**Kick-off memo: large FPV quadcopter frame kit**

Long-range pilots who already own motors, electronics and cameras want a bare frame for 13 inch propellers. They will assemble and repair it themselves. We plan 300 kits a year.

**Flight**
- Four direct-drive motors, up to 40 N thrust each. Bases take four M3 screws on a 25 mm circle or four M4 on 30 mm.
- Propeller discs at least 15 mm apart and, seen from above, at least 30 mm from anything on the body.
- Payload 3.5 kg on top: a 2 kg battery pack and 1.5 kg of load.
- At full thrust, no motor rises more than 5 mm relative to the body.
- A 100 N side knock at a motor must not shift it permanently.

**Size**
- Bare frame within 460 mm long, 570 mm wide and 80 mm high.
- No more than 750 g.

**What it must accept**
- Flight controller stack: M3 holes, 20 or 30.5 mm square, up to 25 mm tall.
- Video transmitter: M2 on 20 or 25.5 mm squares, or M3 on 30.5 mm.
- Flight camera 19 or 20 mm wide, with M2 side screws 6.5 mm apart, tilting from level to at least 35 degrees up.
- Action camera up to 200 g on the nose. Its foot has two 3 mm fingers at 6.2 mm pitch, with ends of 7.5 mm radius and an M5 thumb screw.
- GPS module 25 mm square, and an antenna stalk of 3.5 to 3.9 mm.

**Use**
- Outdoors, from fields and hard ground. No hard part may touch flat ground on landing. Weather sealing is not required.
- A pilot must be able to replace one broken arm with hand tools.

Processes and suppliers are open.

---

**Where the four discs go**

A 13 inch propeller is 330 mm across, so the fore-and-aft motor spacing starts at 345 mm. I take 350 mm, which leaves 20 mm between discs. A square X at that spacing brings each disc to within 10 mm of the centreline, over a tail that is 14 mm wide on each side. Keeping the square and restoring the 30 mm clearance puts the motors at about ±205 mm both ways. With the same arm tips, the frame is then about 476 mm long, over the limit.

So I stretch it sideways. The arms leave the centreline at 55 degrees and the motors sit at x ±175, y ±221 mm. The discs clear the tail by about 42 mm, and the outline is 407 × 515 mm.

One cross cut from a single plate would be simple, but one broken arm would scrap it. I use four separate flat arms. Tubes would need a clamp at the root and a bracket at the motor, whereas a flat arm gives the motor its seat directly.

**How thick an arm**

Thrust bends each arm upward over 218 mm, from the edge of the body plates to the motor. The shank is 17.5 × 8 mm, so I = 17.5 × 8³/12 = 747 mm⁴. In woven carbon at 60 GPa, the rise is 40 × 218³/(3 × 60,000 × 747) = 3.1 mm. A 6 mm arm would rise 7.3 mm and fail. A 7 mm arm gives 4.6 mm and leaves almost nothing for movement at the root. Stress at 8 mm is 40 × 218/(17.5 × 8²/6) = 47 MPa against about 700, so stiffness decides.

Aluminium is as stiff but heavy. Four arms of about 6,400 mm² each make 205 cm³: 318 g in carbon at 1.55 g/cm³, or 553 g in aluminium. That difference alone would take the frame past 750 g.

The motor pad is 36 mm wide. Four keyhole slots are narrow at the 25 mm circle for M3 and open out at the 30 mm circle for M4, so one arm takes both bases. The arm is the same from both faces. Turned over, it serves the other side, so I need only a front and a rear pattern.

**Holding an arm by its last 50 mm**

The roots lie between a 3 mm bottom plate above and a 3 mm clamp plate below. Each arm has three M4 screws, one on an ear of the plates and two further in. About the ear's edge, the thrust moment of 8.7 N·m acts over 28.6 mm to the inner pair, so those two share about 300 N. At 2 N·m, one M4 screw clamps with roughly 2/(0.2 × 0.004) = 2.5 kN.

The left and right roots only butt on the centreline, so the plates must carry the moment across. Two arms give 2 × 40 × 221 mm = 17.7 N·m. Over the 11 mm between plate centres, that is 1.6 kN in each plate. Six M4 screws on a side hold about 3 kN by friction at a coefficient of 0.2. The screw torque therefore matters. The arms pull at a slant, so these plates are quasi-isotropic carbon.

Knurled press nuts sit in the clamp plate with their flanges underneath, so each screw draws its nut in. An M4 × 16 screw passes 3 + 8 + 3 mm of plate and ends flush with the 2 mm flange.

**Stopping the arms from swinging**

A side knock acts 226 mm out from the ear screw. With 100 N, the root alone would have to hold 22.6 N·m. I tie front and rear arm together from below with a long brace, which leaves at most 80 mm of arm between its screws and the motor. The two arms, the body and one brace could still lean over together as a four-bar linkage, so a diagonal brace closes it. The long brace also has two screws at its front end, which fix its angle to that arm.

As a worst case, I let the arms turn freely about their ear screws. The long brace then has levers of 136.6 mm on the front arm and 130.4 mm on the rear one, and the diagonal 42.3 and 75.1 mm. A knock on the front motor loads the long brace with 22,600 × 75.1/(136.6 × 75.1 - 42.3 × 130.4) = about 360 N. One on the rear motor loads the diagonal with 22,600 × 136.6 over the same divisor, about 650 N. At 11.5 × 4 mm, the long brace buckles at about 560 N over its 254 mm and the diagonal at about 1,150 N over its 177 mm. At 3 mm thick they would buckle at about 240 and 490 N, and fail. The ends swell to 13.5 mm because an M4 press nut wants 6.4 mm from its centre to any edge.

**The deck, the nose and the tail**

A 25 mm stack wants some air over it, so I buy round M3 aluminium standoffs 28 mm long. Six of them and two nose cheeks carry a 2 mm top plate. At full thrust, a frame of 0.65 kg with its payload presses 3.5 × 160/(3.5 + 0.65) = 135 N onto the deck, an upper figure since it leaves out the motors. The battery pad is 4.5 mm rubber, so the pack rides 1.5 mm above the 3 mm screw heads.

The flight camera hangs between two TPU inserts set 20 mm apart in milled aluminium cheeks. Curved slots give 40 degrees of tilt. For a 19 mm camera, the screws draw each insert 0.5 mm inward.

A 20 mm camera whose body is also 20 mm tall and deep reaches 10 × (cos 35° + sin 35°) = 13.9 mm above its axis at 35 degrees, and the top plate is only 13.4 mm above it. So the plate's nose is cut back between the cheeks to a gap of 21 mm. The gap starts 2 mm behind the axis, and the camera's top corner comes up 2.5 mm ahead of it. This leaves 1.6 mm of edge beside the front cheek screws. The action camera's mount crosses part of the gap, 15.4 mm above the axis.

On the nose, a printed PA12 mount has three prongs with 3.3 mm gaps and holds the M5 nut. At the tail, a printed PA12 holder springs onto the rear columns and carries the GPS module and antenna. Nylon is stiff, so the gripping parts flex on slits.

**What 300 kits a year allows**

I plan no moulds. Arms, braces and plates are routed from carbon plate; the 3.2 mm motor slots need a cutter of 3 mm or less. The inserts are routed from TPU sheet, and the rubber and foam pads are die-cut with adhesive backing. Screws, nuts and columns are bought.

The kit holds no cables. Motor wires run along the arms and enter the open sides. The GPS lead passes through a window in its tray, and the pack lead through the notch in the top plate's tail. Carbon conducts, so the pilot must insulate the boards.

**Building it and changing an arm**

Four M3 screws stand up through the clamp plate as pilots. The arms drop over them, then the bottom plate, and four columns close the sandwich. Root screws stay finger-tight until the braces have squared the arms. The roots are tightened next and the braces last. Rear columns, cheeks, tail holder, top plate, camera mount and pads follow. Eight 5.8 mm holes in the clamp plate pass whole M3 screws to the flight controller with the frame closed.

To change a front arm, the pilot takes out ten deck screws, three root screws, one column screw and three brace screws, loosens the rest and slides the arm out. That is 17 screws, the price of a stiff sandwich. The columns are round and need gripping when a lower screw comes out. Their top screws carry no threadlocker, so those come undone first.

**Against the brief**

- Outline: met, 407 × 515 mm against 460 × 570 mm, and 69 mm high over the camera prongs against 80 mm.
- Disc clearances: met, 20 mm between discs where 15 mm is asked, and about 42 mm to the body where 30 mm is.
- Mass: I aim at 567 g, but my estimate in carbon is about 650 g. That is inside 750 g, still to be weighed.
- Motor rise: 3.1 mm from the arm alone. The root adds to it, so 5 mm is to be tested.
- Payload of 3.5 kg: to be tested on the deck at 135 N.
- Side knock: to be tested. The joints hold by friction, and one M4 screw grips about 500 N, less than the diagonal's 650 N if the roots give no help. Before release, the roots' share must be worked out, or the diagonal given a second screw at each end.
- Motor bases and board patterns: met, with motor slots for M3 on 25 mm and M4 on 30 mm, controller holes for M3 on 20 and 30.5 mm squares, and video holes for M2 on 20 and 25.5 mm and M3 on 30.5 mm. Stack height: met, 28 mm inside for a 25 mm stack.
- Flight camera: both widths fit and the slots give 40 degrees. At 35 degrees, a camera 20 mm wide, tall and deep rises into the gap in the top plate and stays 15.4 - 13.9 = 1.5 mm below the mount. Full tilt is to be tested.
- Action camera: the foot fits; strength at 200 g is to be tested, and so is the room for the thumb screw's knob beside the M3 heads. A knob over 11.5 mm across hits the nearest head unless its neck is about 8 mm long, so the knob must be specified, or a lower head fitted there.
- GPS and antenna: sized to fit, grip to be tested. The antenna leans back over the module, and its lead must go in small plug first, because an SMA plug does not pass.
- Landing: to be tested. The foam feet are 10 mm high and the lowest nuts and screw heads sit 4 mm off the ground, so the foam may squash by less than 4 mm.
- Outdoor use: not shown. The blackened steel screws can rust, so a plated finish has to be settled.
- Arm replacement with hand tools: met, 17 screws at most, with hex keys and a grip on the columns.
- Volume of 300 a year: routing, printing and die-cutting suit it; not costed.

design.py (build123d, millimetres) builds the pieces and their assembly, and ends with product, the parts list, where each made piece names the folder of its shop programs. Its other words: bodies: what moves as one, the first standing still; joins: how the copies of a body hold; order: each copy with the way it comes from, and how far; part_of: the larger machine; carries: the load of its use; yearly: how many are made in a year; spec: the ratings, loads, sizes and flows of such a product; tools: tool points with their payload.

FILE: design.py
"""Braced carbon frame kit for a 13 inch quadcopter. X is forward, Y to the left, Z up."""
import math

from build123d import *


# Sheets and levels
ARM_T = 8
BRACE_T, CLAMP_T, BOTTOM_T, TOP_T = 4, 3, 3, 2
FOOT_H, COLUMN_H = 10, 28
PAD_T = 4.5
ARM_Z = FOOT_H
BOTTOM_Z = ARM_Z + ARM_T
FLOOR_Z = BOTTOM_Z + BOTTOM_T
TOP_Z = FLOOR_Z + COLUMN_H
DECK_Z = TOP_Z + TOP_T
CLAMP_Z, BRACE_Z = ARM_Z - CLAMP_T, ARM_Z - BRACE_T

# Holes and fasteners
M2_HOLE, M3_HOLE, M4_HOLE = 2.2, 3.2, 4.2  # drilled
LEAD_IN = 0.3  # at the mouths of the frame's screw holes
M2_SLOT = 2  # snug in soft sheet, which leaves the head a full ledge
M3_PRINTED, M5_PRINTED = 3.5, 5.5
M3, M3_PITCH, M3_CORE, DRILL_ANGLE = 3, 0.5, 2.5, 118
DRILL_POINT = M3_CORE / 2 / math.tan(math.radians(DRILL_ANGLE / 2))
CAP_SCREW = {3: (5.5, 2.5, 1.65, 0.36), 4: (7, 3, 2.2, 0.48)}  # ISO 4762: head, key, socket depth, point
PRESS_NUT = {3: (5.6, 1.5, 4.28, 1.5), 4: (8.7, 2, 6.48, 1.5)}  # KFS2 broaching nuts for laminate: flange, its height, knurled shank, its length
NUT_HOLE = {3: 4.2, 4: 6.4}  # left square for the teeth to cut; the KFS2-M4 wants 6.4 from its centre to any edge
M4_PITCH = 0.7
THIN_NUT_D, THIN_NUT_AF, THIN_NUT_H, THIN_NUT_CHAMFER = 5, 8, 2.5, 0.5  # ISO 4035 M5

# Arms: u runs along an arm from where it crosses the centreline, v across it toward the braces
ARM_ANGLE, ARM_CROSS, MOTOR_U = 55, 20.5, 269.5
SHANK_HALF, ARM_CHAMFER = 8.75, 0.6
ROOT_END, ROOT_GAP, ROOT_R = 53.5, 0.1, 2  # left and right roots meet on the centreline
SWELL_HALF, SWELL_U, BLEND_R = 11.7, (33, 39, 48, 54), 8  # the arm swells round its ear screw
MOTOR_PAD = [(-21, SHANK_HALF, 30), (-10.3, 18, 4), (11.2, 18, 20)]  # from the motor: u, v, corner radius
TIP_POINT, TIP_R = 58.5, 8.5
TIP_WINDOW = [(24, 7, 2.5), (42.5, 0, 3.3)]
MOTOR_BORE, MOTOR_M3_CIRCLE, MOTOR_M4_CIRCLE = 17, 25, 30  # outrunner bases: 4 x M3 on 25, 4 x M4 on 30
LUG_V, LUG_HALF, LUG_TOP, LUG_FOOT, LUG_R = 10.5, 16, 3.7, 11, 4
FRONT_DIAGONAL_U, FRONT_LONG_U = 84.5, (193.5, 210.5)
REAR_DIAGONAL_U, REAR_LONG_U = 162.5, 189.5
EAR_SCREW_U = 43.5
INNER_SCREWS = [(28.5, 19), (48, 12)]

# Braces and landing pads
BRACE_W, BRACE_SPREAD, BRACE_BLEND = 11.5, 17, 12
BRACE_EYE = 13.5  # under the arms, the ends swell round their nuts
FOOT_L, FOOT_W, FOOT_U = 31, 12, (66.5, 233)

# Columns: round M3 standoffs, as sold
COLUMN_D, COLUMN_Y, COLUMN_X = 5, 15.5, (36.5, -39, -106)
COLUMN_CHAMFER = 0.3
COLUMN_THREAD, COLUMN_DRILL = 8, 10  # tapped M3 from each end

# Plates: corners are x, y and radius, on the left half
EAR_U, EAR_HALF, EAR_R = 51.5, 9, 2.5
WAIST = (19.5, 23.3, 14)
CLAMP_EAR_U, CLAMP_EAR_HALF, CLAMP_WAIST = 50.5, 7.5, (21.5, 23.3, 16)
BOTTOM_NOSE = [(51.2, 21.2, 6.5), (97, 17, 3), (99, 0, 20)]
BOTTOM_TAIL = [(-110, 7.5, 4), (-120, 7.5, 2), (-120, 11.5, 2), (-108, 20, 4), (-51, 20.5, 6.5)]
CLAMP_END = [(50, 23, 8), (55.5, 14, 6), (54, 0, 20)]
WINDOW_R = 2.5
STACK_HOLES = [(20, M3_HOLE), (30.5, M3_HOLE)]  # flight controller patterns
STACK_ACCESS = 5.8  # the clamp plate passes whole M3 screws to both patterns
VIDEO_X, VIDEO_HOLES = -77, [(20, M2_HOLE), (25.5, M2_HOLE), (30.5, M3_HOLE)]  # video transmitter patterns
BOTTOM_WINDOWS = [(66.5, 14, 16), (VIDEO_X, 15, 16)]  # centre, length, width
TOP_HALF = 21
TOP_TAIL = [(-106.5, 7.7, 2.5), (-121, 7.7, 3), (-121, 13.5, 2.5), (-106.5, TOP_HALF, 6)]
TOP_NOSE = [(86, 17, 3.5), (86, 10.5, 2.5), (79.5, 10.5, 2)]  # a tilted 20 mm camera rises into the gap
TOP_SHOULDER = (46, TOP_HALF, 60)
TOP_WINDOWS = [(17, 15.5, 15), (-14, 22, 15), (-54.5, 15.5, 15), (-81.5, 15.5, 15)]

# Battery pad
PAD_OUTLINE = [(-95, 7, 4), (-100.5, 13, 2.5), (-93, 20.5, 3), (26, 20.5, 3), (29.5, 9, 20)]
PAD_NOTCH_W = 11

# Nose cheeks and camera inserts: corners are x, height over the floor, radius
CAMERA_W = 20  # on a 19 mm camera, the side screws slide each insert 0.5 inward on its ribs
INSERT_T, INSERT_RIM_T, INSERT_RIM = 5, 1.2, 1.3
INSERT_PLUG = INSERT_T - INSERT_RIM_T
CHEEK_T, CHEEK_CHAMFER = 5, 0.5
CHEEK_Y = CAMERA_W / 2 + INSERT_RIM_T + CHEEK_T / 2
CHEEK_OUTLINE = [(62, 0, 1), (95.5, 0, 1), (95.5, 14, 8), (86, COLUMN_H, 2), (62, COLUMN_H, 1)]
CHEEK_WINDOW = [(72.5, 7.5, 3), (95.5, 7.5, 2.5), (85.5, 21.3, 3), (67.2, 21.3, 2.5)]
CHEEK_TOP_X = (66.5, 82)
CHEEK_FOOT_X = (66.5, 92)
CHEEK_TOP_TAPS, CHEEK_FOOT_TAP = [(7, 7.8), (8.2, 9.2)], (5.8, 6.6)  # thread and drill depth
INSERT_GRIP, GRIP_RIB = 0.01, 0.15  # how far the soft plug and its ribs stand into the window's wall: a thumb seats it
GRIP_RIB_AT, GRIP_RIB_R, GRIP_RIB_BLEND = (0.37, 0.63), 1, 2  # along each side of the window
CAMERA_AXIS, CAMERA_PITCH, CAMERA_TILT = (81.5, 14.6), 6.5, 40  # two arcs for M2 side screws tilt the camera up from level

# Action camera mount: three prongs for a two-finger foot and an M5 thumb screw
MOUNT_T, MOUNT_SCREW_X = 2, 59
MOUNT_REAR = [(54, 0, 5), (63.5, 19, 1.5)]
MOUNT_NOSE = [(86, 17, 3.5), (86, 10, 2.5), (79.5, 7, 3)]  # passes over the tilted camera
PRONG_X, PRONG_Z, PRONG_R, MOUNT_EDGE_R = 71, 10.5, 7.5, 0.6
PRONG_MIDDLE, PRONG_GAP = 2.9, 3.3  # for 3 mm fingers at a pitch of 6.2
PRONG_LEFT, PRONG_RIGHT, PRONG_BLEND, MIDDLE_BLEND = 5, 4, 3, 1.5
NUT_POCKET_AF, NUT_POCKET_DEPTH = 8.1, 3  # the left prong holds the thumb screw's nut
NUT_RIB, NUT_RIB_R = 0.15, 0.6  # three crush ribs stand this far into the nut's flats
NUT_SEAT_Y = PRONG_MIDDLE / 2 + PRONG_GAP + PRONG_LEFT - NUT_POCKET_DEPTH

# Tail holder: corners are x and height over the floor, or x and y
SLEEVE_D, SLEEVE_BORE = 8.4, 4.9  # the bores are drilled after printing, 0.1 under the columns
SLIT = 0.8
HOLDER_H = COLUMN_H - 0.3  # the hood; the sleeves are as long as the columns, so that both plates bear on them
SLOPE_TOP, SLOPE_FOOT, SLOPE_SWEEP = (-122, HOLDER_H), (-135.5, 8.5), 1.3
TRAY_W, TRAY_FLOOR, TRAY_LIP = 25.4, [(-160.2, 1.5), (-135, 4.7)], (-161.9, 14)  # for a GPS module 25 mm square
WEB_HALF, ROOM_HALF, HOLDER_WALL = TRAY_W / 2, 10.9, 2.6
TRAY_FRONT, BRIDGE_X = -131, -112.5
WEB_FOOT = [(TRAY_FRONT, SLOPE_FOOT[1]), (TRAY_FRONT, 5), (-126, 5), (-124, 1)]
ROOM = [(BRIDGE_X, HOLDER_H), (BRIDGE_X, 25.2), (-120.2, 25.2), (-130.5, 10.4), (-130.5, 0)]  # inside the hood
GUSSET = [(-119.5, HOLDER_H), (-123.5, 18), (-108, 5)]
TRAY_PLAN = [(-163, 13.9, 0), (-135, 15.8, 2), (TRAY_FRONT, 13.6, 0)]
TRAY_SIDE = [(-161.3, 0), (TRAY_FRONT, 0), (TRAY_FRONT, 13), (-162.5, 8.7)]
TRAY_CORNER_R = 1.5
GPS_PAD_W, GPS_PAD = 6, [(-0.5, 1), (0.9, 2.4), (0.9, 4.5), (-0.5, 7)]  # the sprung rear wall presses the module 0.5 through this pad
TIE_X, TIE_W, TIE_DEPTH = -147, 3.2, 1.2  # a groove under the tray keeps a 2.5 cable tie round the module
LEAD_WINDOW, LEAD_WINDOW_R = (-139, 7, 7), 1  # rear end, width, height
RIB_W, RIB = 8.4, [SLOPE_TOP, (-123.8, HOLDER_H), (-135.3, 10.2), SLOPE_FOOT]
ANTENNA_TOP, ANTENNA_LEAN, ANTENNA_L, ANTENNA_D, ANTENNA_BORE = (-137.3, 33), 45, 17, 6.2, 4
JAW_L, JAW_PAD_W, JAW_PAD = 13.5, 2, [(2.3, 0), (1.5, 1.4), (1.5, 2), (2.3, 3.4)]  # the split tube pinches a stalk of 3.5 to 3.9
COLLAR_D, COLLAR_L = 6.8, 4
WHIP_DROP, WHIP_BACK, WHIP_D, WHIP_BORE = 5, 8.5, 4.4, 2
PORT_D, PORT_Y, PORT_DOWN = 6.5, 7.8, 9  # ports for the receiver's antenna leads


def from_arm(u, v=0, fore=1, side=1):
    """The x and y of a place on an arm; fore is -1 at the rear, side is -1 on the right."""
    place = Vector(u, v).rotate(Axis.Z, ARM_ANGLE)
    return fore * (ARM_CROSS + place.X), side * place.Y


def to_arm(x, y):
    """The u and v of a place on the left half of the body."""
    place = Vector(abs(x) - ARM_CROSS, y).rotate(Axis.Z, -ARM_ANGLE)
    return place.X, place.Y


def both_sides(half):
    """The corners of a left half, followed by their mirror images."""
    return half + [(x, -y, radius) for x, y, radius in reversed(half) if y]


def pairs(places):
    return [(x, side * y) for x, y in places for side in (1, -1)]


def upright(places, z):
    return [Location((x, y, z)) for x, y in places]


def inverted(places, z):
    return [Location((x, y, z), (180, 0, 0)) for x, y in places]


def outline(corners, plane=Plane.XY):
    """A sketch through corners (x, y) or (x, y, radius)."""
    points = [corner[:2] for corner in corners]
    if sum(a[0] * b[1] - b[0] * a[1] for a, b in zip(points, points[1:] + points[:1])) < 0:
        points.reverse()
    with BuildSketch() as shape:
        Polygon(*points, align=None)
        for x, y, *radius in corners:
            if any(radius):
                fillet(shape.vertices().sort_by_distance((x, y))[0], *radius)
    return plane * shape.sketch


def square(centre_x, pitch):
    return pairs([(centre_x + way * pitch / 2, pitch / 2) for way in (1, -1)])


ARM_ROOT_SCREWS = [from_arm(EAR_SCREW_U), *INNER_SCREWS]
ROOT_SCREWS = pairs([(fore * x, y) for fore in (1, -1) for x, y in ARM_ROOT_SCREWS])
LONG_BRACE_SCREWS = [from_arm(REAR_LONG_U, LUG_V, -1), *[from_arm(u, LUG_V) for u in FRONT_LONG_U]]
DIAGONAL_SCREWS = [from_arm(REAR_DIAGONAL_U, LUG_V, -1), from_arm(FRONT_DIAGONAL_U, LUG_V)]
BRACE_SCREWS = pairs(LONG_BRACE_SCREWS + DIAGONAL_SCREWS)
COLUMNS = pairs([(x, COLUMN_Y) for x in COLUMN_X])
ARM_COLUMNS, TAIL_COLUMNS = COLUMNS[:4], COLUMNS[4:]
CHEEK_TOP_SCREWS = pairs([(x, CHEEK_Y) for x in CHEEK_TOP_X])
CHEEK_FOOT_SCREWS = pairs([(x, CHEEK_Y) for x in CHEEK_FOOT_X])


def ear(u, half):
    return [(*from_arm(u, side * half), EAR_R) for side in (1, -1)]


def rearward(corners):
    return [(-x, y, radius) for x, y, radius in reversed(corners)]


def arm(lugs, column_x):
    """An arm with a lug for each group of brace screws. Turned over, it serves the other side."""
    pad = [(MOTOR_U + u, v, radius) for u, v, radius in MOTOR_PAD]
    swell = [(u, v, BLEND_R) for u, v in zip(SWELL_U, (SHANK_HALF, SWELL_HALF, SWELL_HALF, SHANK_HALF))]
    sine, cosine = math.sin(math.radians(ARM_ANGLE)), math.cos(math.radians(ARM_ANGLE))
    heel = ((ROOT_GAP / 2 - SHANK_HALF * cosine) / sine, SHANK_HALF, ROOT_R)
    crook = ((ROOT_END - ARM_CROSS - SWELL_HALF * sine) / cosine, -SWELL_HALF, BLEND_R)
    corners = [heel, *swell]
    for lug in lugs:
        corners += [(lug[0] - LUG_FOOT, SHANK_HALF, BLEND_R), (lug[0] - LUG_TOP, LUG_HALF, LUG_R),
                    (lug[-1] + LUG_TOP, LUG_HALF, LUG_R), (lug[-1] + LUG_FOOT, SHANK_HALF, BLEND_R)]
    corners += both_sides([*pad, (MOTOR_U + TIP_POINT, 0, TIP_R)])
    corners += [(u, -v, radius) for u, v, radius in swell[:1:-1]]
    corners += [crook, (*to_arm(ROOT_END, ROOT_GAP / 2), ROOT_R)]
    with BuildPart() as part:
        extrude(outline(corners), ARM_T)
        chamfer(part.edges().filter_by(Axis.Z, reverse=True), ARM_CHAMFER)
        extrude(outline(both_sides([(MOTOR_U + u, v, radius) for u, v, radius in TIP_WINDOW])), ARM_T, mode=Mode.SUBTRACT)
        with BuildSketch():  # bore for the shaft's retainer, and four keyholes
            with Locations((MOTOR_U, 0)):
                Circle(MOTOR_BORE / 2)
                with PolarLocations((MOTOR_M3_CIRCLE + MOTOR_M4_CIRCLE) / 4, 4, 45):
                    SlotCenterToCenter((MOTOR_M4_CIRCLE - MOTOR_M3_CIRCLE) / 2, M3_HOLE)
                with PolarLocations(MOTOR_M4_CIRCLE / 2, 4, 45):
                    Circle(M4_HOLE / 2)
        extrude(amount=ARM_T, mode=Mode.SUBTRACT)
        screws = [*[to_arm(*place) for place in ARM_ROOT_SCREWS], *[(u, LUG_V) for lug in lugs for u in lug]]
        for d, places in ((M4_HOLE, screws), (M3_HOLE, [to_arm(column_x, COLUMN_Y)])):
            with Locations(*upright(places, ARM_T), *inverted(places, 0)):
                CounterSinkHole(d / 2, d / 2 + LEAD_IN, counter_sink_angle=90)
    return part.part


def make_front_arm():
    return arm([(FRONT_DIAGONAL_U,), FRONT_LONG_U], COLUMN_X[0])


def make_rear_arm():
    return arm([(REAR_DIAGONAL_U, REAR_LONG_U)], COLUMN_X[1])


def brace_plane(screws):
    """A brace's own frame: the origin at its rear screw, X toward its front one."""
    rear, front = Vector(screws[0]), Vector(screws[-1])
    return Plane(rear, x_dir=front - rear, z_dir=(0, 0, 1))


def brace_holes(screws):
    return [brace_plane(screws).to_local_coords(Vector(place)) for place in screws]


def make_long_brace():
    rear, inner, front = brace_holes(LONG_BRACE_SCREWS)
    with BuildPart() as part:
        with BuildSketch():
            SlotCenterPoint((rear + front) / 2, front, BRACE_W)
            SlotCenterPoint((inner + front) / 2, front, BRACE_EYE)
            SlotCenterPoint((inner + front - (BRACE_SPREAD, 0)) / 2, inner, BRACE_W)
            with Locations(rear):
                Circle(BRACE_EYE / 2)
            offset(amount=BRACE_BLEND)  # out and back again rounds the inside corners
            offset(amount=-BRACE_BLEND)
        extrude(amount=BRACE_T)
        with Locations(rear, inner, front):
            Hole(NUT_HOLE[4] / 2)
    return part.part


def make_diagonal_brace():
    rear, front = brace_holes(DIAGONAL_SCREWS)
    with BuildPart() as part:
        with BuildSketch() as shape:
            SlotCenterPoint((rear + front) / 2, front, BRACE_W)
            with Locations(rear, front):
                Circle(BRACE_EYE / 2)
            fillet(shape.vertices().filter_by_position(Axis.X, rear.X, front.X).filter_by(lambda corner: abs(corner.Y) > 1), BRACE_BLEND)
        extrude(amount=BRACE_T)
        with Locations(rear, front):
            Hole(NUT_HOLE[4] / 2)
    return part.part


def windows(rows):
    with BuildSketch() as shape:
        for x, length, width in rows:
            with Locations((x, 0)):
                RectangleRounded(length, width, WINDOW_R)
    return shape.sketch


def make_bottom_plate():
    front_ear = [WAIST, *ear(EAR_U, EAR_HALF)]
    with BuildPart() as part:
        extrude(outline(both_sides(BOTTOM_TAIL + rearward(front_ear) + front_ear + BOTTOM_NOSE)), BOTTOM_T)
        extrude(windows(BOTTOM_WINDOWS), BOTTOM_T, mode=Mode.SUBTRACT)
        for d, mouths in ((M4_HOLE, upright(ROOT_SCREWS, BOTTOM_T)), (M3_HOLE, inverted(COLUMNS + CHEEK_FOOT_SCREWS, 0))):
            with Locations(*mouths):
                CounterSinkHole(d / 2, d / 2 + LEAD_IN, counter_sink_angle=90)
        for centre, patterns in ((0, STACK_HOLES), (VIDEO_X, VIDEO_HOLES)):
            for pitch, d in patterns:
                with Locations(*square(centre, pitch)):
                    Hole(d / 2)
    return part.part


def make_clamp_plate():
    """Lies with its underside up."""
    front = [CLAMP_WAIST, *ear(CLAMP_EAR_U, CLAMP_EAR_HALF), *CLAMP_END]
    with BuildPart() as part:
        extrude(outline(both_sides(rearward(front) + front)), CLAMP_T)
        with Locations(*ROOT_SCREWS):
            Hole(NUT_HOLE[4] / 2)
        with Locations(*upright(ARM_COLUMNS, CLAMP_T)):
            CounterSinkHole(M3_HOLE / 2, M3_HOLE / 2 + LEAD_IN, counter_sink_angle=90)
        for pitch, _ in STACK_HOLES:
            with Locations(*square(0, pitch)):
                Hole(STACK_ACCESS / 2)
    return part.part


def make_top_plate():
    with BuildPart() as part:
        extrude(outline(both_sides([*TOP_TAIL, TOP_SHOULDER, *TOP_NOSE])), TOP_T)
        extrude(windows(TOP_WINDOWS), TOP_T, mode=Mode.SUBTRACT)
        with Locations(*upright(COLUMNS + CHEEK_TOP_SCREWS, TOP_T)):
            CounterSinkHole(M3_HOLE / 2, M3_HOLE / 2 + LEAD_IN, counter_sink_angle=90)
        with Locations((MOUNT_SCREW_X, 0)):
            Hole(NUT_HOLE[3] / 2)
    return part.part


def make_battery_pad():
    with BuildPart() as part:
        extrude(outline(both_sides(PAD_OUTLINE)), PAD_T)
        extrude(windows(TOP_WINDOWS), PAD_T, mode=Mode.SUBTRACT)
        with BuildSketch():
            with Locations(*pairs([(COLUMN_X[1], TOP_HALF)])):
                SlotCenterToCenter(2 * (TOP_HALF - COLUMN_Y), PAD_NOTCH_W, rotation=90)
        extrude(amount=PAD_T, mode=Mode.SUBTRACT)
    return part.part


def make_landing_pad():
    with BuildPart() as part:
        with BuildSketch():
            SlotOverall(FOOT_L, FOOT_W)
        extrude(amount=FOOT_H)
    return part.part


def tapped_hole(thread, depth):
    """Half the section of a blind M3 hole: radius and depth."""
    return [(0, 0), (M3 / 2, 0), (M3 / 2, thread), (M3_CORE / 2, thread), (M3_CORE / 2, depth), (0, depth + DRILL_POINT)]


def make_column():
    with BuildPart() as part:
        Cylinder(COLUMN_D / 2, COLUMN_H, align=(Align.CENTER, Align.CENTER, Align.MIN))
        chamfer(part.edges().filter_by(GeomType.CIRCLE), COLUMN_CHAMFER)
        for end in (Plane.XZ, Plane((0, 0, COLUMN_H), x_dir=(1, 0, 0), z_dir=(0, 1, 0))):
            revolve(outline(tapped_hole(COLUMN_THREAD, COLUMN_DRILL), end), Axis.Z, mode=Mode.SUBTRACT)
    return part.part


def cheek_taps():
    """Each M3 hole of a cheek: x, height of its mouth, way in, thread depth, drill depth."""
    top = [(x, COLUMN_H, -1, *depths) for x, depths in zip(CHEEK_TOP_X, CHEEK_TOP_TAPS)]
    return top + [(x, 0, 1, *CHEEK_FOOT_TAP) for x in CHEEK_FOOT_X]


def make_cheek():
    """Lies flat: X forward, Y up the body. Both faces are alike, so it serves either side."""
    with BuildPart() as part:
        extrude(outline(CHEEK_OUTLINE), CHEEK_T / 2, both=True)
        extrude(outline(CHEEK_WINDOW), CHEEK_T / 2, both=True, mode=Mode.SUBTRACT)
        chamfer(part.edges().filter_by(Axis.Z, reverse=True), CHEEK_CHAMFER)
        for x, mouth, way, thread, depth in cheek_taps():
            hole = outline([(x + r, mouth + way * deep) for r, deep in tapped_hole(thread, depth)])
            revolve(hole, Axis((x, 0, 0), (0, 1, 0)), mode=Mode.SUBTRACT)
    return part.part


def grip_ribs():
    """The centres of the ribs round an insert's plug."""
    corners = [Vector(corner[:2]) for corner in CHEEK_WINDOW]
    return [a + (b - a) * share + (b - a).normalized().rotate(Axis.Z, 90) * (GRIP_RIB_R - GRIP_RIB)
            for a, b in zip(corners, corners[1:] + corners[:1]) for share in GRIP_RIB_AT]


def camera_arcs():
    """The ways that the camera's two side screws travel as it tilts."""
    with BuildLine(mode=Mode.PRIVATE) as arcs:
        for level in (90, 270):
            CenterArc(CAMERA_AXIS, CAMERA_PITCH / 2, level, CAMERA_TILT)
    return arcs.edges()


def camera_insert(way):
    """The rim lies against the cheek's inner face at Z = 0; the plug stands in its window, toward way."""
    with BuildPart() as part:
        with BuildSketch():
            add(outline(CHEEK_WINDOW))
            offset(amount=INSERT_RIM)
        extrude(amount=-way * INSERT_RIM_T)
        with BuildSketch() as plug:
            add(outline(CHEEK_WINDOW))
            offset(amount=INSERT_GRIP)
            with Locations(*grip_ribs()):
                Circle(GRIP_RIB_R)
            fillet([root for rib in grip_ribs() for root in plug.vertices().sort_by_distance(rib)[:2]], GRIP_RIB_BLEND)
        extrude(amount=way * INSERT_PLUG)
        chamfer(part.faces().sort_by(Axis.Z, reverse=way < 0)[-1].edges(), CHEEK_CHAMFER)
        with BuildSketch():
            for travel in camera_arcs():
                SlotArc(travel, M2_SLOT)
        extrude(amount=CHEEK_T, both=True, mode=Mode.SUBTRACT)
    return part.part


def make_left_insert():
    return camera_insert(-1)


def make_right_insert():
    return camera_insert(1)


def make_camera_mount():
    inner_y = PRONG_MIDDLE / 2 + PRONG_GAP
    prongs = ((0, PRONG_MIDDLE, MIDDLE_BLEND), (inner_y + PRONG_LEFT / 2, PRONG_LEFT, PRONG_BLEND), (-inner_y - PRONG_RIGHT / 2, PRONG_RIGHT, PRONG_BLEND))
    seat = Plane((PRONG_X, NUT_SEAT_Y, PRONG_Z), x_dir=(1, 0, 0), z_dir=(0, 1, 0))
    with BuildPart() as part:
        extrude(outline(both_sides(MOUNT_REAR + MOUNT_NOSE)), MOUNT_T)
        fillet(part.faces().sort_by(Axis.Z)[-1].edges(), MOUNT_EDGE_R)
        for y, thickness, blend in prongs:
            with BuildPart() as prong:
                with BuildSketch(Plane.XZ.offset(-y)):
                    with Locations((PRONG_X, PRONG_Z)):
                        Circle(PRONG_R)
                        Rectangle(2 * PRONG_R, PRONG_Z, align=(Align.CENTER, Align.MAX))
                    with Locations((PRONG_X - PRONG_R, 0)):  # blend into the base, at the rear
                        Rectangle(blend, MOUNT_T + blend, align=(Align.MAX, Align.MIN))
                    with Locations((PRONG_X - PRONG_R - blend, MOUNT_T + blend)):
                        Circle(blend, mode=Mode.SUBTRACT)
                extrude(amount=thickness / 2, both=True)
                fillet([edge for edge in prong.edges().filter_by(Axis.Y, reverse=True) if edge.center().Z > MOUNT_T], MOUNT_EDGE_R)
        with Locations(Plane.XZ.location * Pos(PRONG_X, PRONG_Z)):
            Hole(M5_PRINTED / 2)
        with BuildSketch(seat):  # pocket for the M5 nut
            RegularPolygon(NUT_POCKET_AF / 2, 6, major_radius=False)
            with PolarLocations(THIN_NUT_AF / 2 - NUT_RIB + NUT_RIB_R, 3, 90):
                Circle(NUT_RIB_R, mode=Mode.SUBTRACT)
        extrude(amount=THIN_NUT_H, mode=Mode.SUBTRACT)
        with BuildSketch(seat.offset(THIN_NUT_H)):  # its mouth widens as a lead-in
            RegularPolygon(NUT_POCKET_AF / 2, 6, major_radius=False)
        extrude(amount=NUT_POCKET_DEPTH - THIN_NUT_H, taper=-30, mode=Mode.SUBTRACT)
        with Locations(*CHEEK_TOP_SCREWS, (MOUNT_SCREW_X, 0)):
            Hole(M3_PRINTED / 2)
    return part.part


def make_tail_holder():
    column_x = COLUMN_X[2]
    top, foot, tray_rear, tray_front = (Vector(x, 0, z) for x, z in (SLOPE_TOP, SLOPE_FOOT, *TRAY_FLOOR))
    down = (foot - top).normalized()
    mouth = Plane((ANTENNA_TOP[0], 0, ANTENNA_TOP[1]), x_dir=(0, 1, 0), z_dir=Vector(0, 0, -1).rotate(Axis.Y, -ANTENNA_LEAN))
    whip = Plane(mouth.from_local_coords((0, -WHIP_DROP, WHIP_BACK)), x_dir=mouth.x_dir, z_dir=mouth.z_dir)
    jaws = Plane(mouth.origin, x_dir=mouth.x_dir, z_dir=-mouth.y_dir)
    ports = Plane(top + down * PORT_DOWN, x_dir=(0, 1, 0), z_dir=down.rotate(Axis.Y, 90))
    slope = Plane(ports.origin, x_dir=(0, 1, 0), z_dir=down)
    tray = Plane(tray_rear, x_dir=tray_front - tray_rear, z_dir=(0, -1, 0))
    with BuildPart() as part:
        # GPS tray, its floor tilted back
        extrude(outline(TRAY_SIDE, Plane.XZ), TOP_HALF, both=True)
        extrude(outline(both_sides(TRAY_PLAN)), HOLDER_H, mode=Mode.INTERSECT)
        fillet(part.faces().sort_by(Axis.X)[0].edges().filter_by(Axis.Y, reverse=True), TRAY_CORNER_R)
        extrude(outline([*TRAY_FLOOR, SLOPE_FOOT, SLOPE_TOP, TRAY_LIP], Plane.XZ), TRAY_W / 2, both=True, mode=Mode.SUBTRACT)
        with BuildSketch(tray):  # frees the rear wall from the floor
            Rectangle(SLIT, 2 * HOLDER_WALL, align=(Align.MIN, Align.CENTER))
        extrude(amount=TRAY_W / 2, both=True, mode=Mode.SUBTRACT)
        extrude(outline(GPS_PAD, tray), GPS_PAD_W / 2, both=True)
        with Locations((TIE_X, 0, 0)):
            Box(TIE_W, 2 * TOP_HALF, 2 * TIE_DEPTH, mode=Mode.SUBTRACT)
        # Hood, its back swept away on each side of the rib, and its gussets
        extrude(outline([(column_x, HOLDER_H), SLOPE_TOP, SLOPE_FOOT, *WEB_FOOT, (column_x, WEB_FOOT[-1][1])], Plane.XZ), WEB_HALF, both=True)
        for side in (1, -1):
            sweep_back = [(side * RIB_W / 2, 0), (side * WEB_HALF, -SLOPE_SWEEP), (side * WEB_HALF, SLOPE_SWEEP)]
            extrude(outline(sweep_back, slope), (foot - ports.origin).length + HOLDER_WALL, both=True, mode=Mode.SUBTRACT)
        extrude(outline([(column_x, HOLDER_H), *GUSSET, (column_x, GUSSET[-1][1])], Plane.XZ), COLUMN_Y, both=True)
        extrude(outline(RIB, Plane.XZ), RIB_W / 2, both=True)
        # Antenna tubes, split into two jaws
        with BuildSketch(mouth):
            Circle(ANTENNA_D / 2)
        extrude(amount=ANTENNA_L)
        with BuildSketch(mouth):
            Circle(COLLAR_D / 2)
        extrude(amount=COLLAR_L)
        with BuildSketch(whip):
            Circle(WHIP_D / 2)
        extrude(amount=ANTENNA_L - WHIP_BACK)
        extrude(outline([*ROOM, (column_x, 0), (column_x, HOLDER_H)], Plane.XZ), ROOM_HALF, both=True, mode=Mode.SUBTRACT)
        for plane, bore in ((mouth, ANTENNA_BORE), (whip, WHIP_BORE)):
            with BuildSketch(plane):
                Circle(bore / 2)
            extrude(amount=ANTENNA_L + 2 * HOLDER_WALL, mode=Mode.SUBTRACT)
        for side in (1, -1):
            extrude(outline([(side * y, deep) for y, deep in JAW_PAD], jaws), JAW_PAD_W / 2, both=True)
        with BuildSketch(jaws):  # the slit ends round, at the jaws' root
            SlotOverall(2 * JAW_L, SLIT, rotation=90)
        extrude(amount=WHIP_DROP + WHIP_D / 2 + SLIT, both=True, mode=Mode.SUBTRACT)
        with BuildSketch(ports):
            with Locations((PORT_Y, 0), (-PORT_Y, 0)):
                Circle(PORT_D / 2)
        extrude(amount=2 * HOLDER_WALL, both=True, mode=Mode.SUBTRACT)
        # Window for the GPS lead
        with BuildSketch(Plane.YZ.offset(LEAD_WINDOW[0])):
            RectangleRounded(LEAD_WINDOW[1], 2 * LEAD_WINDOW[2], LEAD_WINDOW_R)
        extrude(amount=BRIDGE_X - LEAD_WINDOW[0], mode=Mode.SUBTRACT)
        # Sleeves, slit down the front, which spring onto the rear columns
        with BuildSketch():
            with Locations(*TAIL_COLUMNS):
                Circle(SLEEVE_D / 2)
        extrude(amount=COLUMN_H)
        with Locations(*inverted(TAIL_COLUMNS, 0)):
            CounterSinkHole(SLEEVE_BORE / 2, SLEEVE_BORE / 2 + LEAD_IN, counter_sink_angle=90)
        with Locations(*TAIL_COLUMNS):
            Box(SLEEVE_D, SLIT, COLUMN_H, align=(Align.MIN, Align.CENTER, Align.MIN), mode=Mode.SUBTRACT)
    return part.part


def cap_screw(d, length):
    head, key, socket, point = CAP_SCREW[d]
    with BuildPart() as part:
        Cylinder(head / 2, d, align=(Align.CENTER, Align.CENTER, Align.MIN))
        Cylinder(d / 2, length, align=(Align.CENTER, Align.CENTER, Align.MAX))
        chamfer(part.edges().filter_by(GeomType.CIRCLE).sort_by(Axis.Z)[-1], d / 10)
        chamfer(part.edges().filter_by(GeomType.CIRCLE).sort_by(Axis.Z)[0], point)
        with BuildSketch(Plane.XY.offset(d)):
            RegularPolygon(key / 2, 6, major_radius=False)
        extrude(amount=-socket, mode=Mode.SUBTRACT)
    return part.part


def press_nut(d):
    """Its teeth, 4.68 or 6.68 over their tips, broach their own grooves in the laminate; the shank is drawn plain, 0.08 tight"""
    flange, height, shank, shank_length = PRESS_NUT[d]
    with BuildPart() as part:
        Cylinder(flange / 2, height, align=(Align.CENTER, Align.CENTER, Align.MIN))
        Cylinder(shank / 2, shank_length, align=(Align.CENTER, Align.CENTER, Align.MAX))
        Hole(d / 2)
    return part.part


def thin_nut():
    with BuildPart() as part:
        Cylinder(THIN_NUT_AF / 2 / math.cos(math.radians(30)), THIN_NUT_H, align=(Align.CENTER, Align.CENTER, Align.MIN))
        chamfer(part.edges().filter_by(GeomType.CIRCLE), THIN_NUT_CHAMFER)
        with BuildSketch():
            RegularPolygon(THIN_NUT_AF / 2, 6, major_radius=False)
        extrude(amount=THIN_NUT_H, mode=Mode.INTERSECT)
        Hole(THIN_NUT_D / 2)
    return part.part


def turned_over(z, thickness):
    """Takes a flat piece that lies at z on one side over to the other side."""
    return Location((0, 0, 2 * z + thickness), (180, 0, 0))


if __name__ == "__main__":
    front_arm, rear_arm = make_front_arm(), make_rear_arm()
    long_brace, diagonal_brace = make_long_brace(), make_diagonal_brace()
    column, cheek, landing_pad = make_column(), make_cheek(), make_landing_pad()
    root_screw, brace_screw, column_screw = cap_screw(4, 16), cap_screw(4, 14), cap_screw(3, 20)
    plate_screw, mount_screw, short_screw = cap_screw(3, 8), cap_screw(3, 10), cap_screw(3, 6)
    nut = press_nut(4)
    front_place = Location((ARM_CROSS, 0, ARM_Z), (0, 0, ARM_ANGLE))
    rear_place = Location((-ARM_CROSS, 0, ARM_Z), (0, 0, 180 + ARM_ANGLE))
    long_place = Pos(Z=BRACE_Z) * brace_plane(LONG_BRACE_SCREWS).location
    diagonal_place = Pos(Z=BRACE_Z) * brace_plane(DIAGONAL_SCREWS).location
    feet = [Location((*from_arm(u, 0, fore, side), 0), (0, 0, fore * side * ARM_ANGLE)) for fore in (1, -1) for side in (1, -1) for u in FOOT_U]
    assembly = Compound(children=[
        Location((0, 0, BOTTOM_Z)) * make_bottom_plate(),  # Bottom plate-1
        Location((0, 0, ARM_Z), (180, 0, 0)) * make_clamp_plate(),  # Clamp plate-1
        Location((0, 0, TOP_Z)) * make_top_plate(),  # Top plate-1
        front_place * front_arm,  # Front arm-1
        turned_over(ARM_Z, ARM_T) * front_place * front_arm,  # Front arm-2
        turned_over(ARM_Z, ARM_T) * rear_place * rear_arm,  # Rear arm-1
        rear_place * rear_arm,  # Rear arm-2
        long_place * long_brace,  # Long brace-1
        turned_over(BRACE_Z, BRACE_T) * long_place * long_brace,  # Long brace-2
        diagonal_place * diagonal_brace,  # Diagonal brace-1
        turned_over(BRACE_Z, BRACE_T) * diagonal_place * diagonal_brace,  # Diagonal brace-2
        *[place * column for place in upright(COLUMNS, FLOOR_Z)],  # Column
        Location((0, CHEEK_Y, FLOOR_Z), (90, 0, 0)) * cheek,  # Nose cheek-1
        Location((0, -CHEEK_Y, FLOOR_Z), (90, 0, 0)) * cheek,  # Nose cheek-2
        Location((0, CHEEK_Y - CHEEK_T / 2, FLOOR_Z), (90, 0, 0)) * make_left_insert(),  # Left camera insert-1
        Location((0, CHEEK_T / 2 - CHEEK_Y, FLOOR_Z), (90, 0, 0)) * make_right_insert(),  # Right camera insert-1
        Location((0, 0, DECK_Z)) * make_camera_mount(),  # Action camera mount-1
        Location((0, 0, FLOOR_Z)) * make_tail_holder(),  # Tail holder-1
        Location((0, 0, DECK_Z)) * make_battery_pad(),  # Battery pad-1
        *[place * landing_pad for place in feet],  # Landing pad
        *[place * root_screw for place in upright(ROOT_SCREWS, FLOOR_Z)],  # Root screw
        *[place * brace_screw for place in upright(BRACE_SCREWS, BOTTOM_Z)],  # Brace screw
        *[place * nut for place in inverted(ROOT_SCREWS, CLAMP_Z) + inverted(BRACE_SCREWS, BRACE_Z)],  # Press nut
        *[place * column_screw for place in inverted(ARM_COLUMNS, CLAMP_Z)],  # Column screw
        *[place * plate_screw for place in inverted(TAIL_COLUMNS + CHEEK_FOOT_SCREWS, BOTTOM_Z) + upright(COLUMNS, DECK_Z)],  # Plate screw
        *[place * mount_screw for place in upright(CHEEK_TOP_SCREWS, DECK_Z + MOUNT_T)],  # Mount screw
        Location((MOUNT_SCREW_X, 0, DECK_Z + MOUNT_T)) * short_screw,  # Mount rear screw-1
        Location((MOUNT_SCREW_X, 0, TOP_Z), (180, 0, 0)) * press_nut(3),  # Mount nut-1
        Location((PRONG_X, NUT_SEAT_Y, DECK_Z + PRONG_Z), (-90, 0, 0)) * thin_nut(),  # Thumb screw nut-1
    ])


def copies(name, last, first=1):
    return [f"{name}-{n}" for n in range(first, last + 1)]


def one_by_one(names, way, travel):
    return [{"put": [name], "from": way, "travel": travel} for name in names]


def bought_nut(name, d, pitch, grams):
    _, height, _, shank_length = PRESS_NUT[d]
    return {"bought": name, "material": "stainless steel", "finish": "stainless steel", "grams": grams,
            "threads": [{"male": False, "d": d, "pitch": pitch, "from": [0, 0, height], "to": [0, 0, -shank_length]}]}


UP, DOWN = [0, 0, 1], [0, 0, -1]
PAYLOAD_X, PAYLOAD_KG = -30, 3.5
MOTOR_THRUST = 40  # newtons from one 13 inch rotor at full power, estimated
# Arms, braces and plates are ordered, and their programs written, in the carbon fibre plate named as "stock".
LAMINATE = {"material": "phenolic laminate", "finish": "#404149 plastic"}
WOVEN_CARBON = {**LAMINATE, "stock": "carbon fibre plate, woven 0/90, warp along X"}  # 60 GPa and 700 MPa; a kit's four arms come from one sheet
QUASI_CARBON = {**LAMINATE, "stock": "carbon fibre plate, quasi-isotropic"}  # 45 GPa every way, for the arms pull on the plates at a slant
PRINTED = {"material": "PA12", "finish": "#2c2d33 plastic"}
SOFT_RED = {"material": "TPU", "finish": "#b81018 plastic"}
ANODISED = {"material": "aluminium 7075-T6", "finish": "#2a2b31 anodised"}
STANDOFF = {"bought": f"round aluminium standoff M3 x {COLUMN_H}, female-female, outside {COLUMN_D}, black anodised", **ANODISED, "grams": 1.2,
            "threads": [{"male": False, "d": M3, "pitch": M3_PITCH, "from": [0, 0, mouth], "to": [0, 0, end]}
                        for mouth, end in ((0, COLUMN_THREAD), (COLUMN_H, COLUMN_H - COLUMN_THREAD))]}
BRACE_NUTS = {"Long brace-1": [13, 15, 17], "Long brace-2": [14, 16, 18], "Diagonal brace-1": [19, 21], "Diagonal brace-2": [20, 22]}
ARMS = copies("Front arm", 2) + copies("Rear arm", 2)

# The kit is sold bare: motors, propellers, boards, cameras, pack and cables are the buyer's, so it has no joint, drive or cable.
product = {
    "name": "Braced 13 inch FPV quadcopter frame kit",
    "yearly": 300,
    "pieces": {
        "Bottom plate": {"folder": "bottom_plate", **QUASI_CARBON},
        "Clamp plate": {"folder": "clamp_plate", **QUASI_CARBON},
        "Top plate": {"folder": "top_plate", **QUASI_CARBON},
        "Front arm": {"folder": "front_arm", **WOVEN_CARBON},
        "Rear arm": {"folder": "rear_arm", **WOVEN_CARBON},
        "Long brace": {"folder": "long_brace", **WOVEN_CARBON},
        "Diagonal brace": {"folder": "diagonal_brace", **WOVEN_CARBON},
        "Nose cheek": {"folder": "nose_cheek", **ANODISED},
        "Left camera insert": {"folder": "left_insert", **SOFT_RED},
        "Right camera insert": {"folder": "right_insert", **SOFT_RED},
        "Action camera mount": {"folder": "camera_mount", **PRINTED},
        "Tail holder": {"folder": "tail_holder", **PRINTED},
        "Battery pad": {"folder": "battery_pad", "material": "rubber", "finish": "#333338 rubber"},
        "Landing pad": {"folder": "landing_pad", "material": "foam", "finish": "#333338 rubber"},
        "Column": STANDOFF,
        # M4 screws are set to 2 N m and M3 to 1 N m, those through the mount only snug. All take medium threadlocker but the six
        # in the columns' tops, which therefore come undone first, with no hold on the column. No join says so
        "Root screw": {"bought": "ISO4762 M4x16", "finish": "blackened steel"},
        "Brace screw": {"bought": "ISO4762 M4x14", "finish": "blackened steel"},
        "Press nut": bought_nut("knurled broaching press nut M4 for laminate, stainless (KFS2-M4)", 4, M4_PITCH, 1),
        "Column screw": {"bought": "ISO4762 M3x20", "finish": "blackened steel"},
        "Plate screw": {"bought": "ISO4762 M3x8", "finish": "blackened steel"},
        "Mount screw": {"bought": "ISO4762 M3x10", "finish": "blackened steel"},
        "Mount rear screw": {"bought": "ISO4762 M3x6", "finish": "blackened steel"},
        "Mount nut": bought_nut("knurled broaching press nut M3 for laminate, stainless (KFS2-M3)", 3, M3_PITCH, 0.3),
        "Thumb screw nut": {"bought": "ISO4035 M5", "finish": "blackened steel"},
    },
    "bodies": {"frame": ["Bottom plate-1"]},
    "joins": [
        *[[nut, "Clamp plate-1", "press"] for nut in copies("Press nut", 12)],
        *[[f"Press nut-{n}", brace, "press"] for brace, nuts in BRACE_NUTS.items() for n in nuts],
        ["Mount nut-1", "Top plate-1", "press"],
        ["Thumb screw nut-1", "Action camera mount-1", "press"],
        *[["Tail holder-1", column, "press"] for column in copies("Column", 6, 5)],
        ["Left camera insert-1", "Nose cheek-1", "press"],
        ["Right camera insert-1", "Nose cheek-2", "press"],
        ["Battery pad-1", "Top plate-1", "glue"],
        *[[pad, ARMS[n // 2], "glue"] for n, pad in enumerate(copies("Landing pad", 8))],
    ],
    "order": [
        {"put": ["Clamp plate-1"]},
        {"put": copies("Press nut", 12), "from": DOWN, "travel": 5},
        # The column screws stand up through the clamp plate as pilots. The arms drop over them and clock on each other's root faces,
        # the bottom plate follows, and the columns close the sandwich before the root screws go in.
        # Columns and root screws stay finger-tight until the braces have squared the arms; then the roots are tightened, and the braces last.
        {"put": copies("Column screw", 4), "from": DOWN, "travel": 25},
        *one_by_one(ARMS, UP, 20),
        {"put": ["Bottom plate-1"], "from": UP, "travel": 10},
        *one_by_one(copies("Column", 4), UP, 10),
        {"put": copies("Root screw", 12), "from": UP, "travel": 20},
        *[step for brace, nuts in BRACE_NUTS.items() for step in (
            {"group": brace, "steps": [{"put": [brace]}, {"put": [f"Press nut-{n}" for n in nuts], "from": DOWN, "travel": 5}]},
            {"put": [f"@{brace}"], "from": DOWN, "travel": 10},
            {"put": [f"Brace screw-{n - 12}" for n in nuts], "from": UP, "travel": 20})],
        *[step for n in (1, 2) for step in (
            {"put": [f"Column-{n + 4}"], "from": UP, "travel": 10},
            {"put": [f"Plate screw-{n}"], "from": DOWN, "travel": 10})],
        *[step for n, hand, way in ((1, "Left", -1), (2, "Right", 1)) for step in (
            {"group": f"{hand} cheek", "steps": [{"put": [f"Nose cheek-{n}"]}, {"put": [f"{hand} camera insert-1"], "from": [0, way, 0], "travel": 6}]},
            {"put": [f"@{hand} cheek"], "from": UP, "travel": 10},
            {"put": [f"Plate screw-{n + 2}", f"Plate screw-{n + 4}"], "from": DOWN, "travel": 10})],
        {"put": ["Tail holder-1"], "from": UP, "travel": 30},
        {"group": "deck", "steps": [{"put": ["Top plate-1"]}, {"put": ["Mount nut-1"], "from": DOWN, "travel": 5}]},
        {"put": ["@deck"], "from": UP, "travel": 15},
        {"put": copies("Plate screw", 12, 7), "from": UP, "travel": 10},
        {"group": "mount", "steps": [{"put": ["Action camera mount-1"]}, {"put": ["Thumb screw nut-1"], "from": [0, 1, 0], "travel": 5}]},
        {"put": ["@mount"], "from": UP, "travel": 10},
        {"put": [*copies("Mount screw", 4), "Mount rear screw-1"], "from": UP, "travel": 25},
        {"put": ["Battery pad-1"], "from": UP, "travel": 10},
        {"put": copies("Landing pad", 8), "from": DOWN, "travel": 10},
    ],
    "part_of": "13 inch FPV quadcopter",
    "tools": [{"on": "Battery pad-1", "at": [PAYLOAD_X, 0, DECK_Z + PAD_T], "payload_kg": PAYLOAD_KG}],
    "carries": [{"on": ["Battery pad-1"], "newtons": round(9.81 * PAYLOAD_KG)}],
    "spec": {
        "size": [407, 512, None],
        "grams": 567,
        "mates": [["Bottom plate-1", "holes 30.5"], ["Bottom plate-1", "holes 20"], ["Bottom plate-1", "holes 25.5"], ["Thumb screw nut-1", "M5"],
                  *[[name, f"PCD {circle}"] for name in ARMS[::2] for circle in (MOTOR_M3_CIRCLE, MOTOR_M4_CIRCLE)]],
        "loads": [{"on": name, "newtons": MOTOR_THRUST, "way": UP, "at": [*from_arm(MOTOR_U, 0, fore, side), BOTTOM_Z]}
                  for name, (fore, side) in zip(ARMS, ((1, 1), (1, -1), (-1, 1), (-1, -1)))],
    },
}
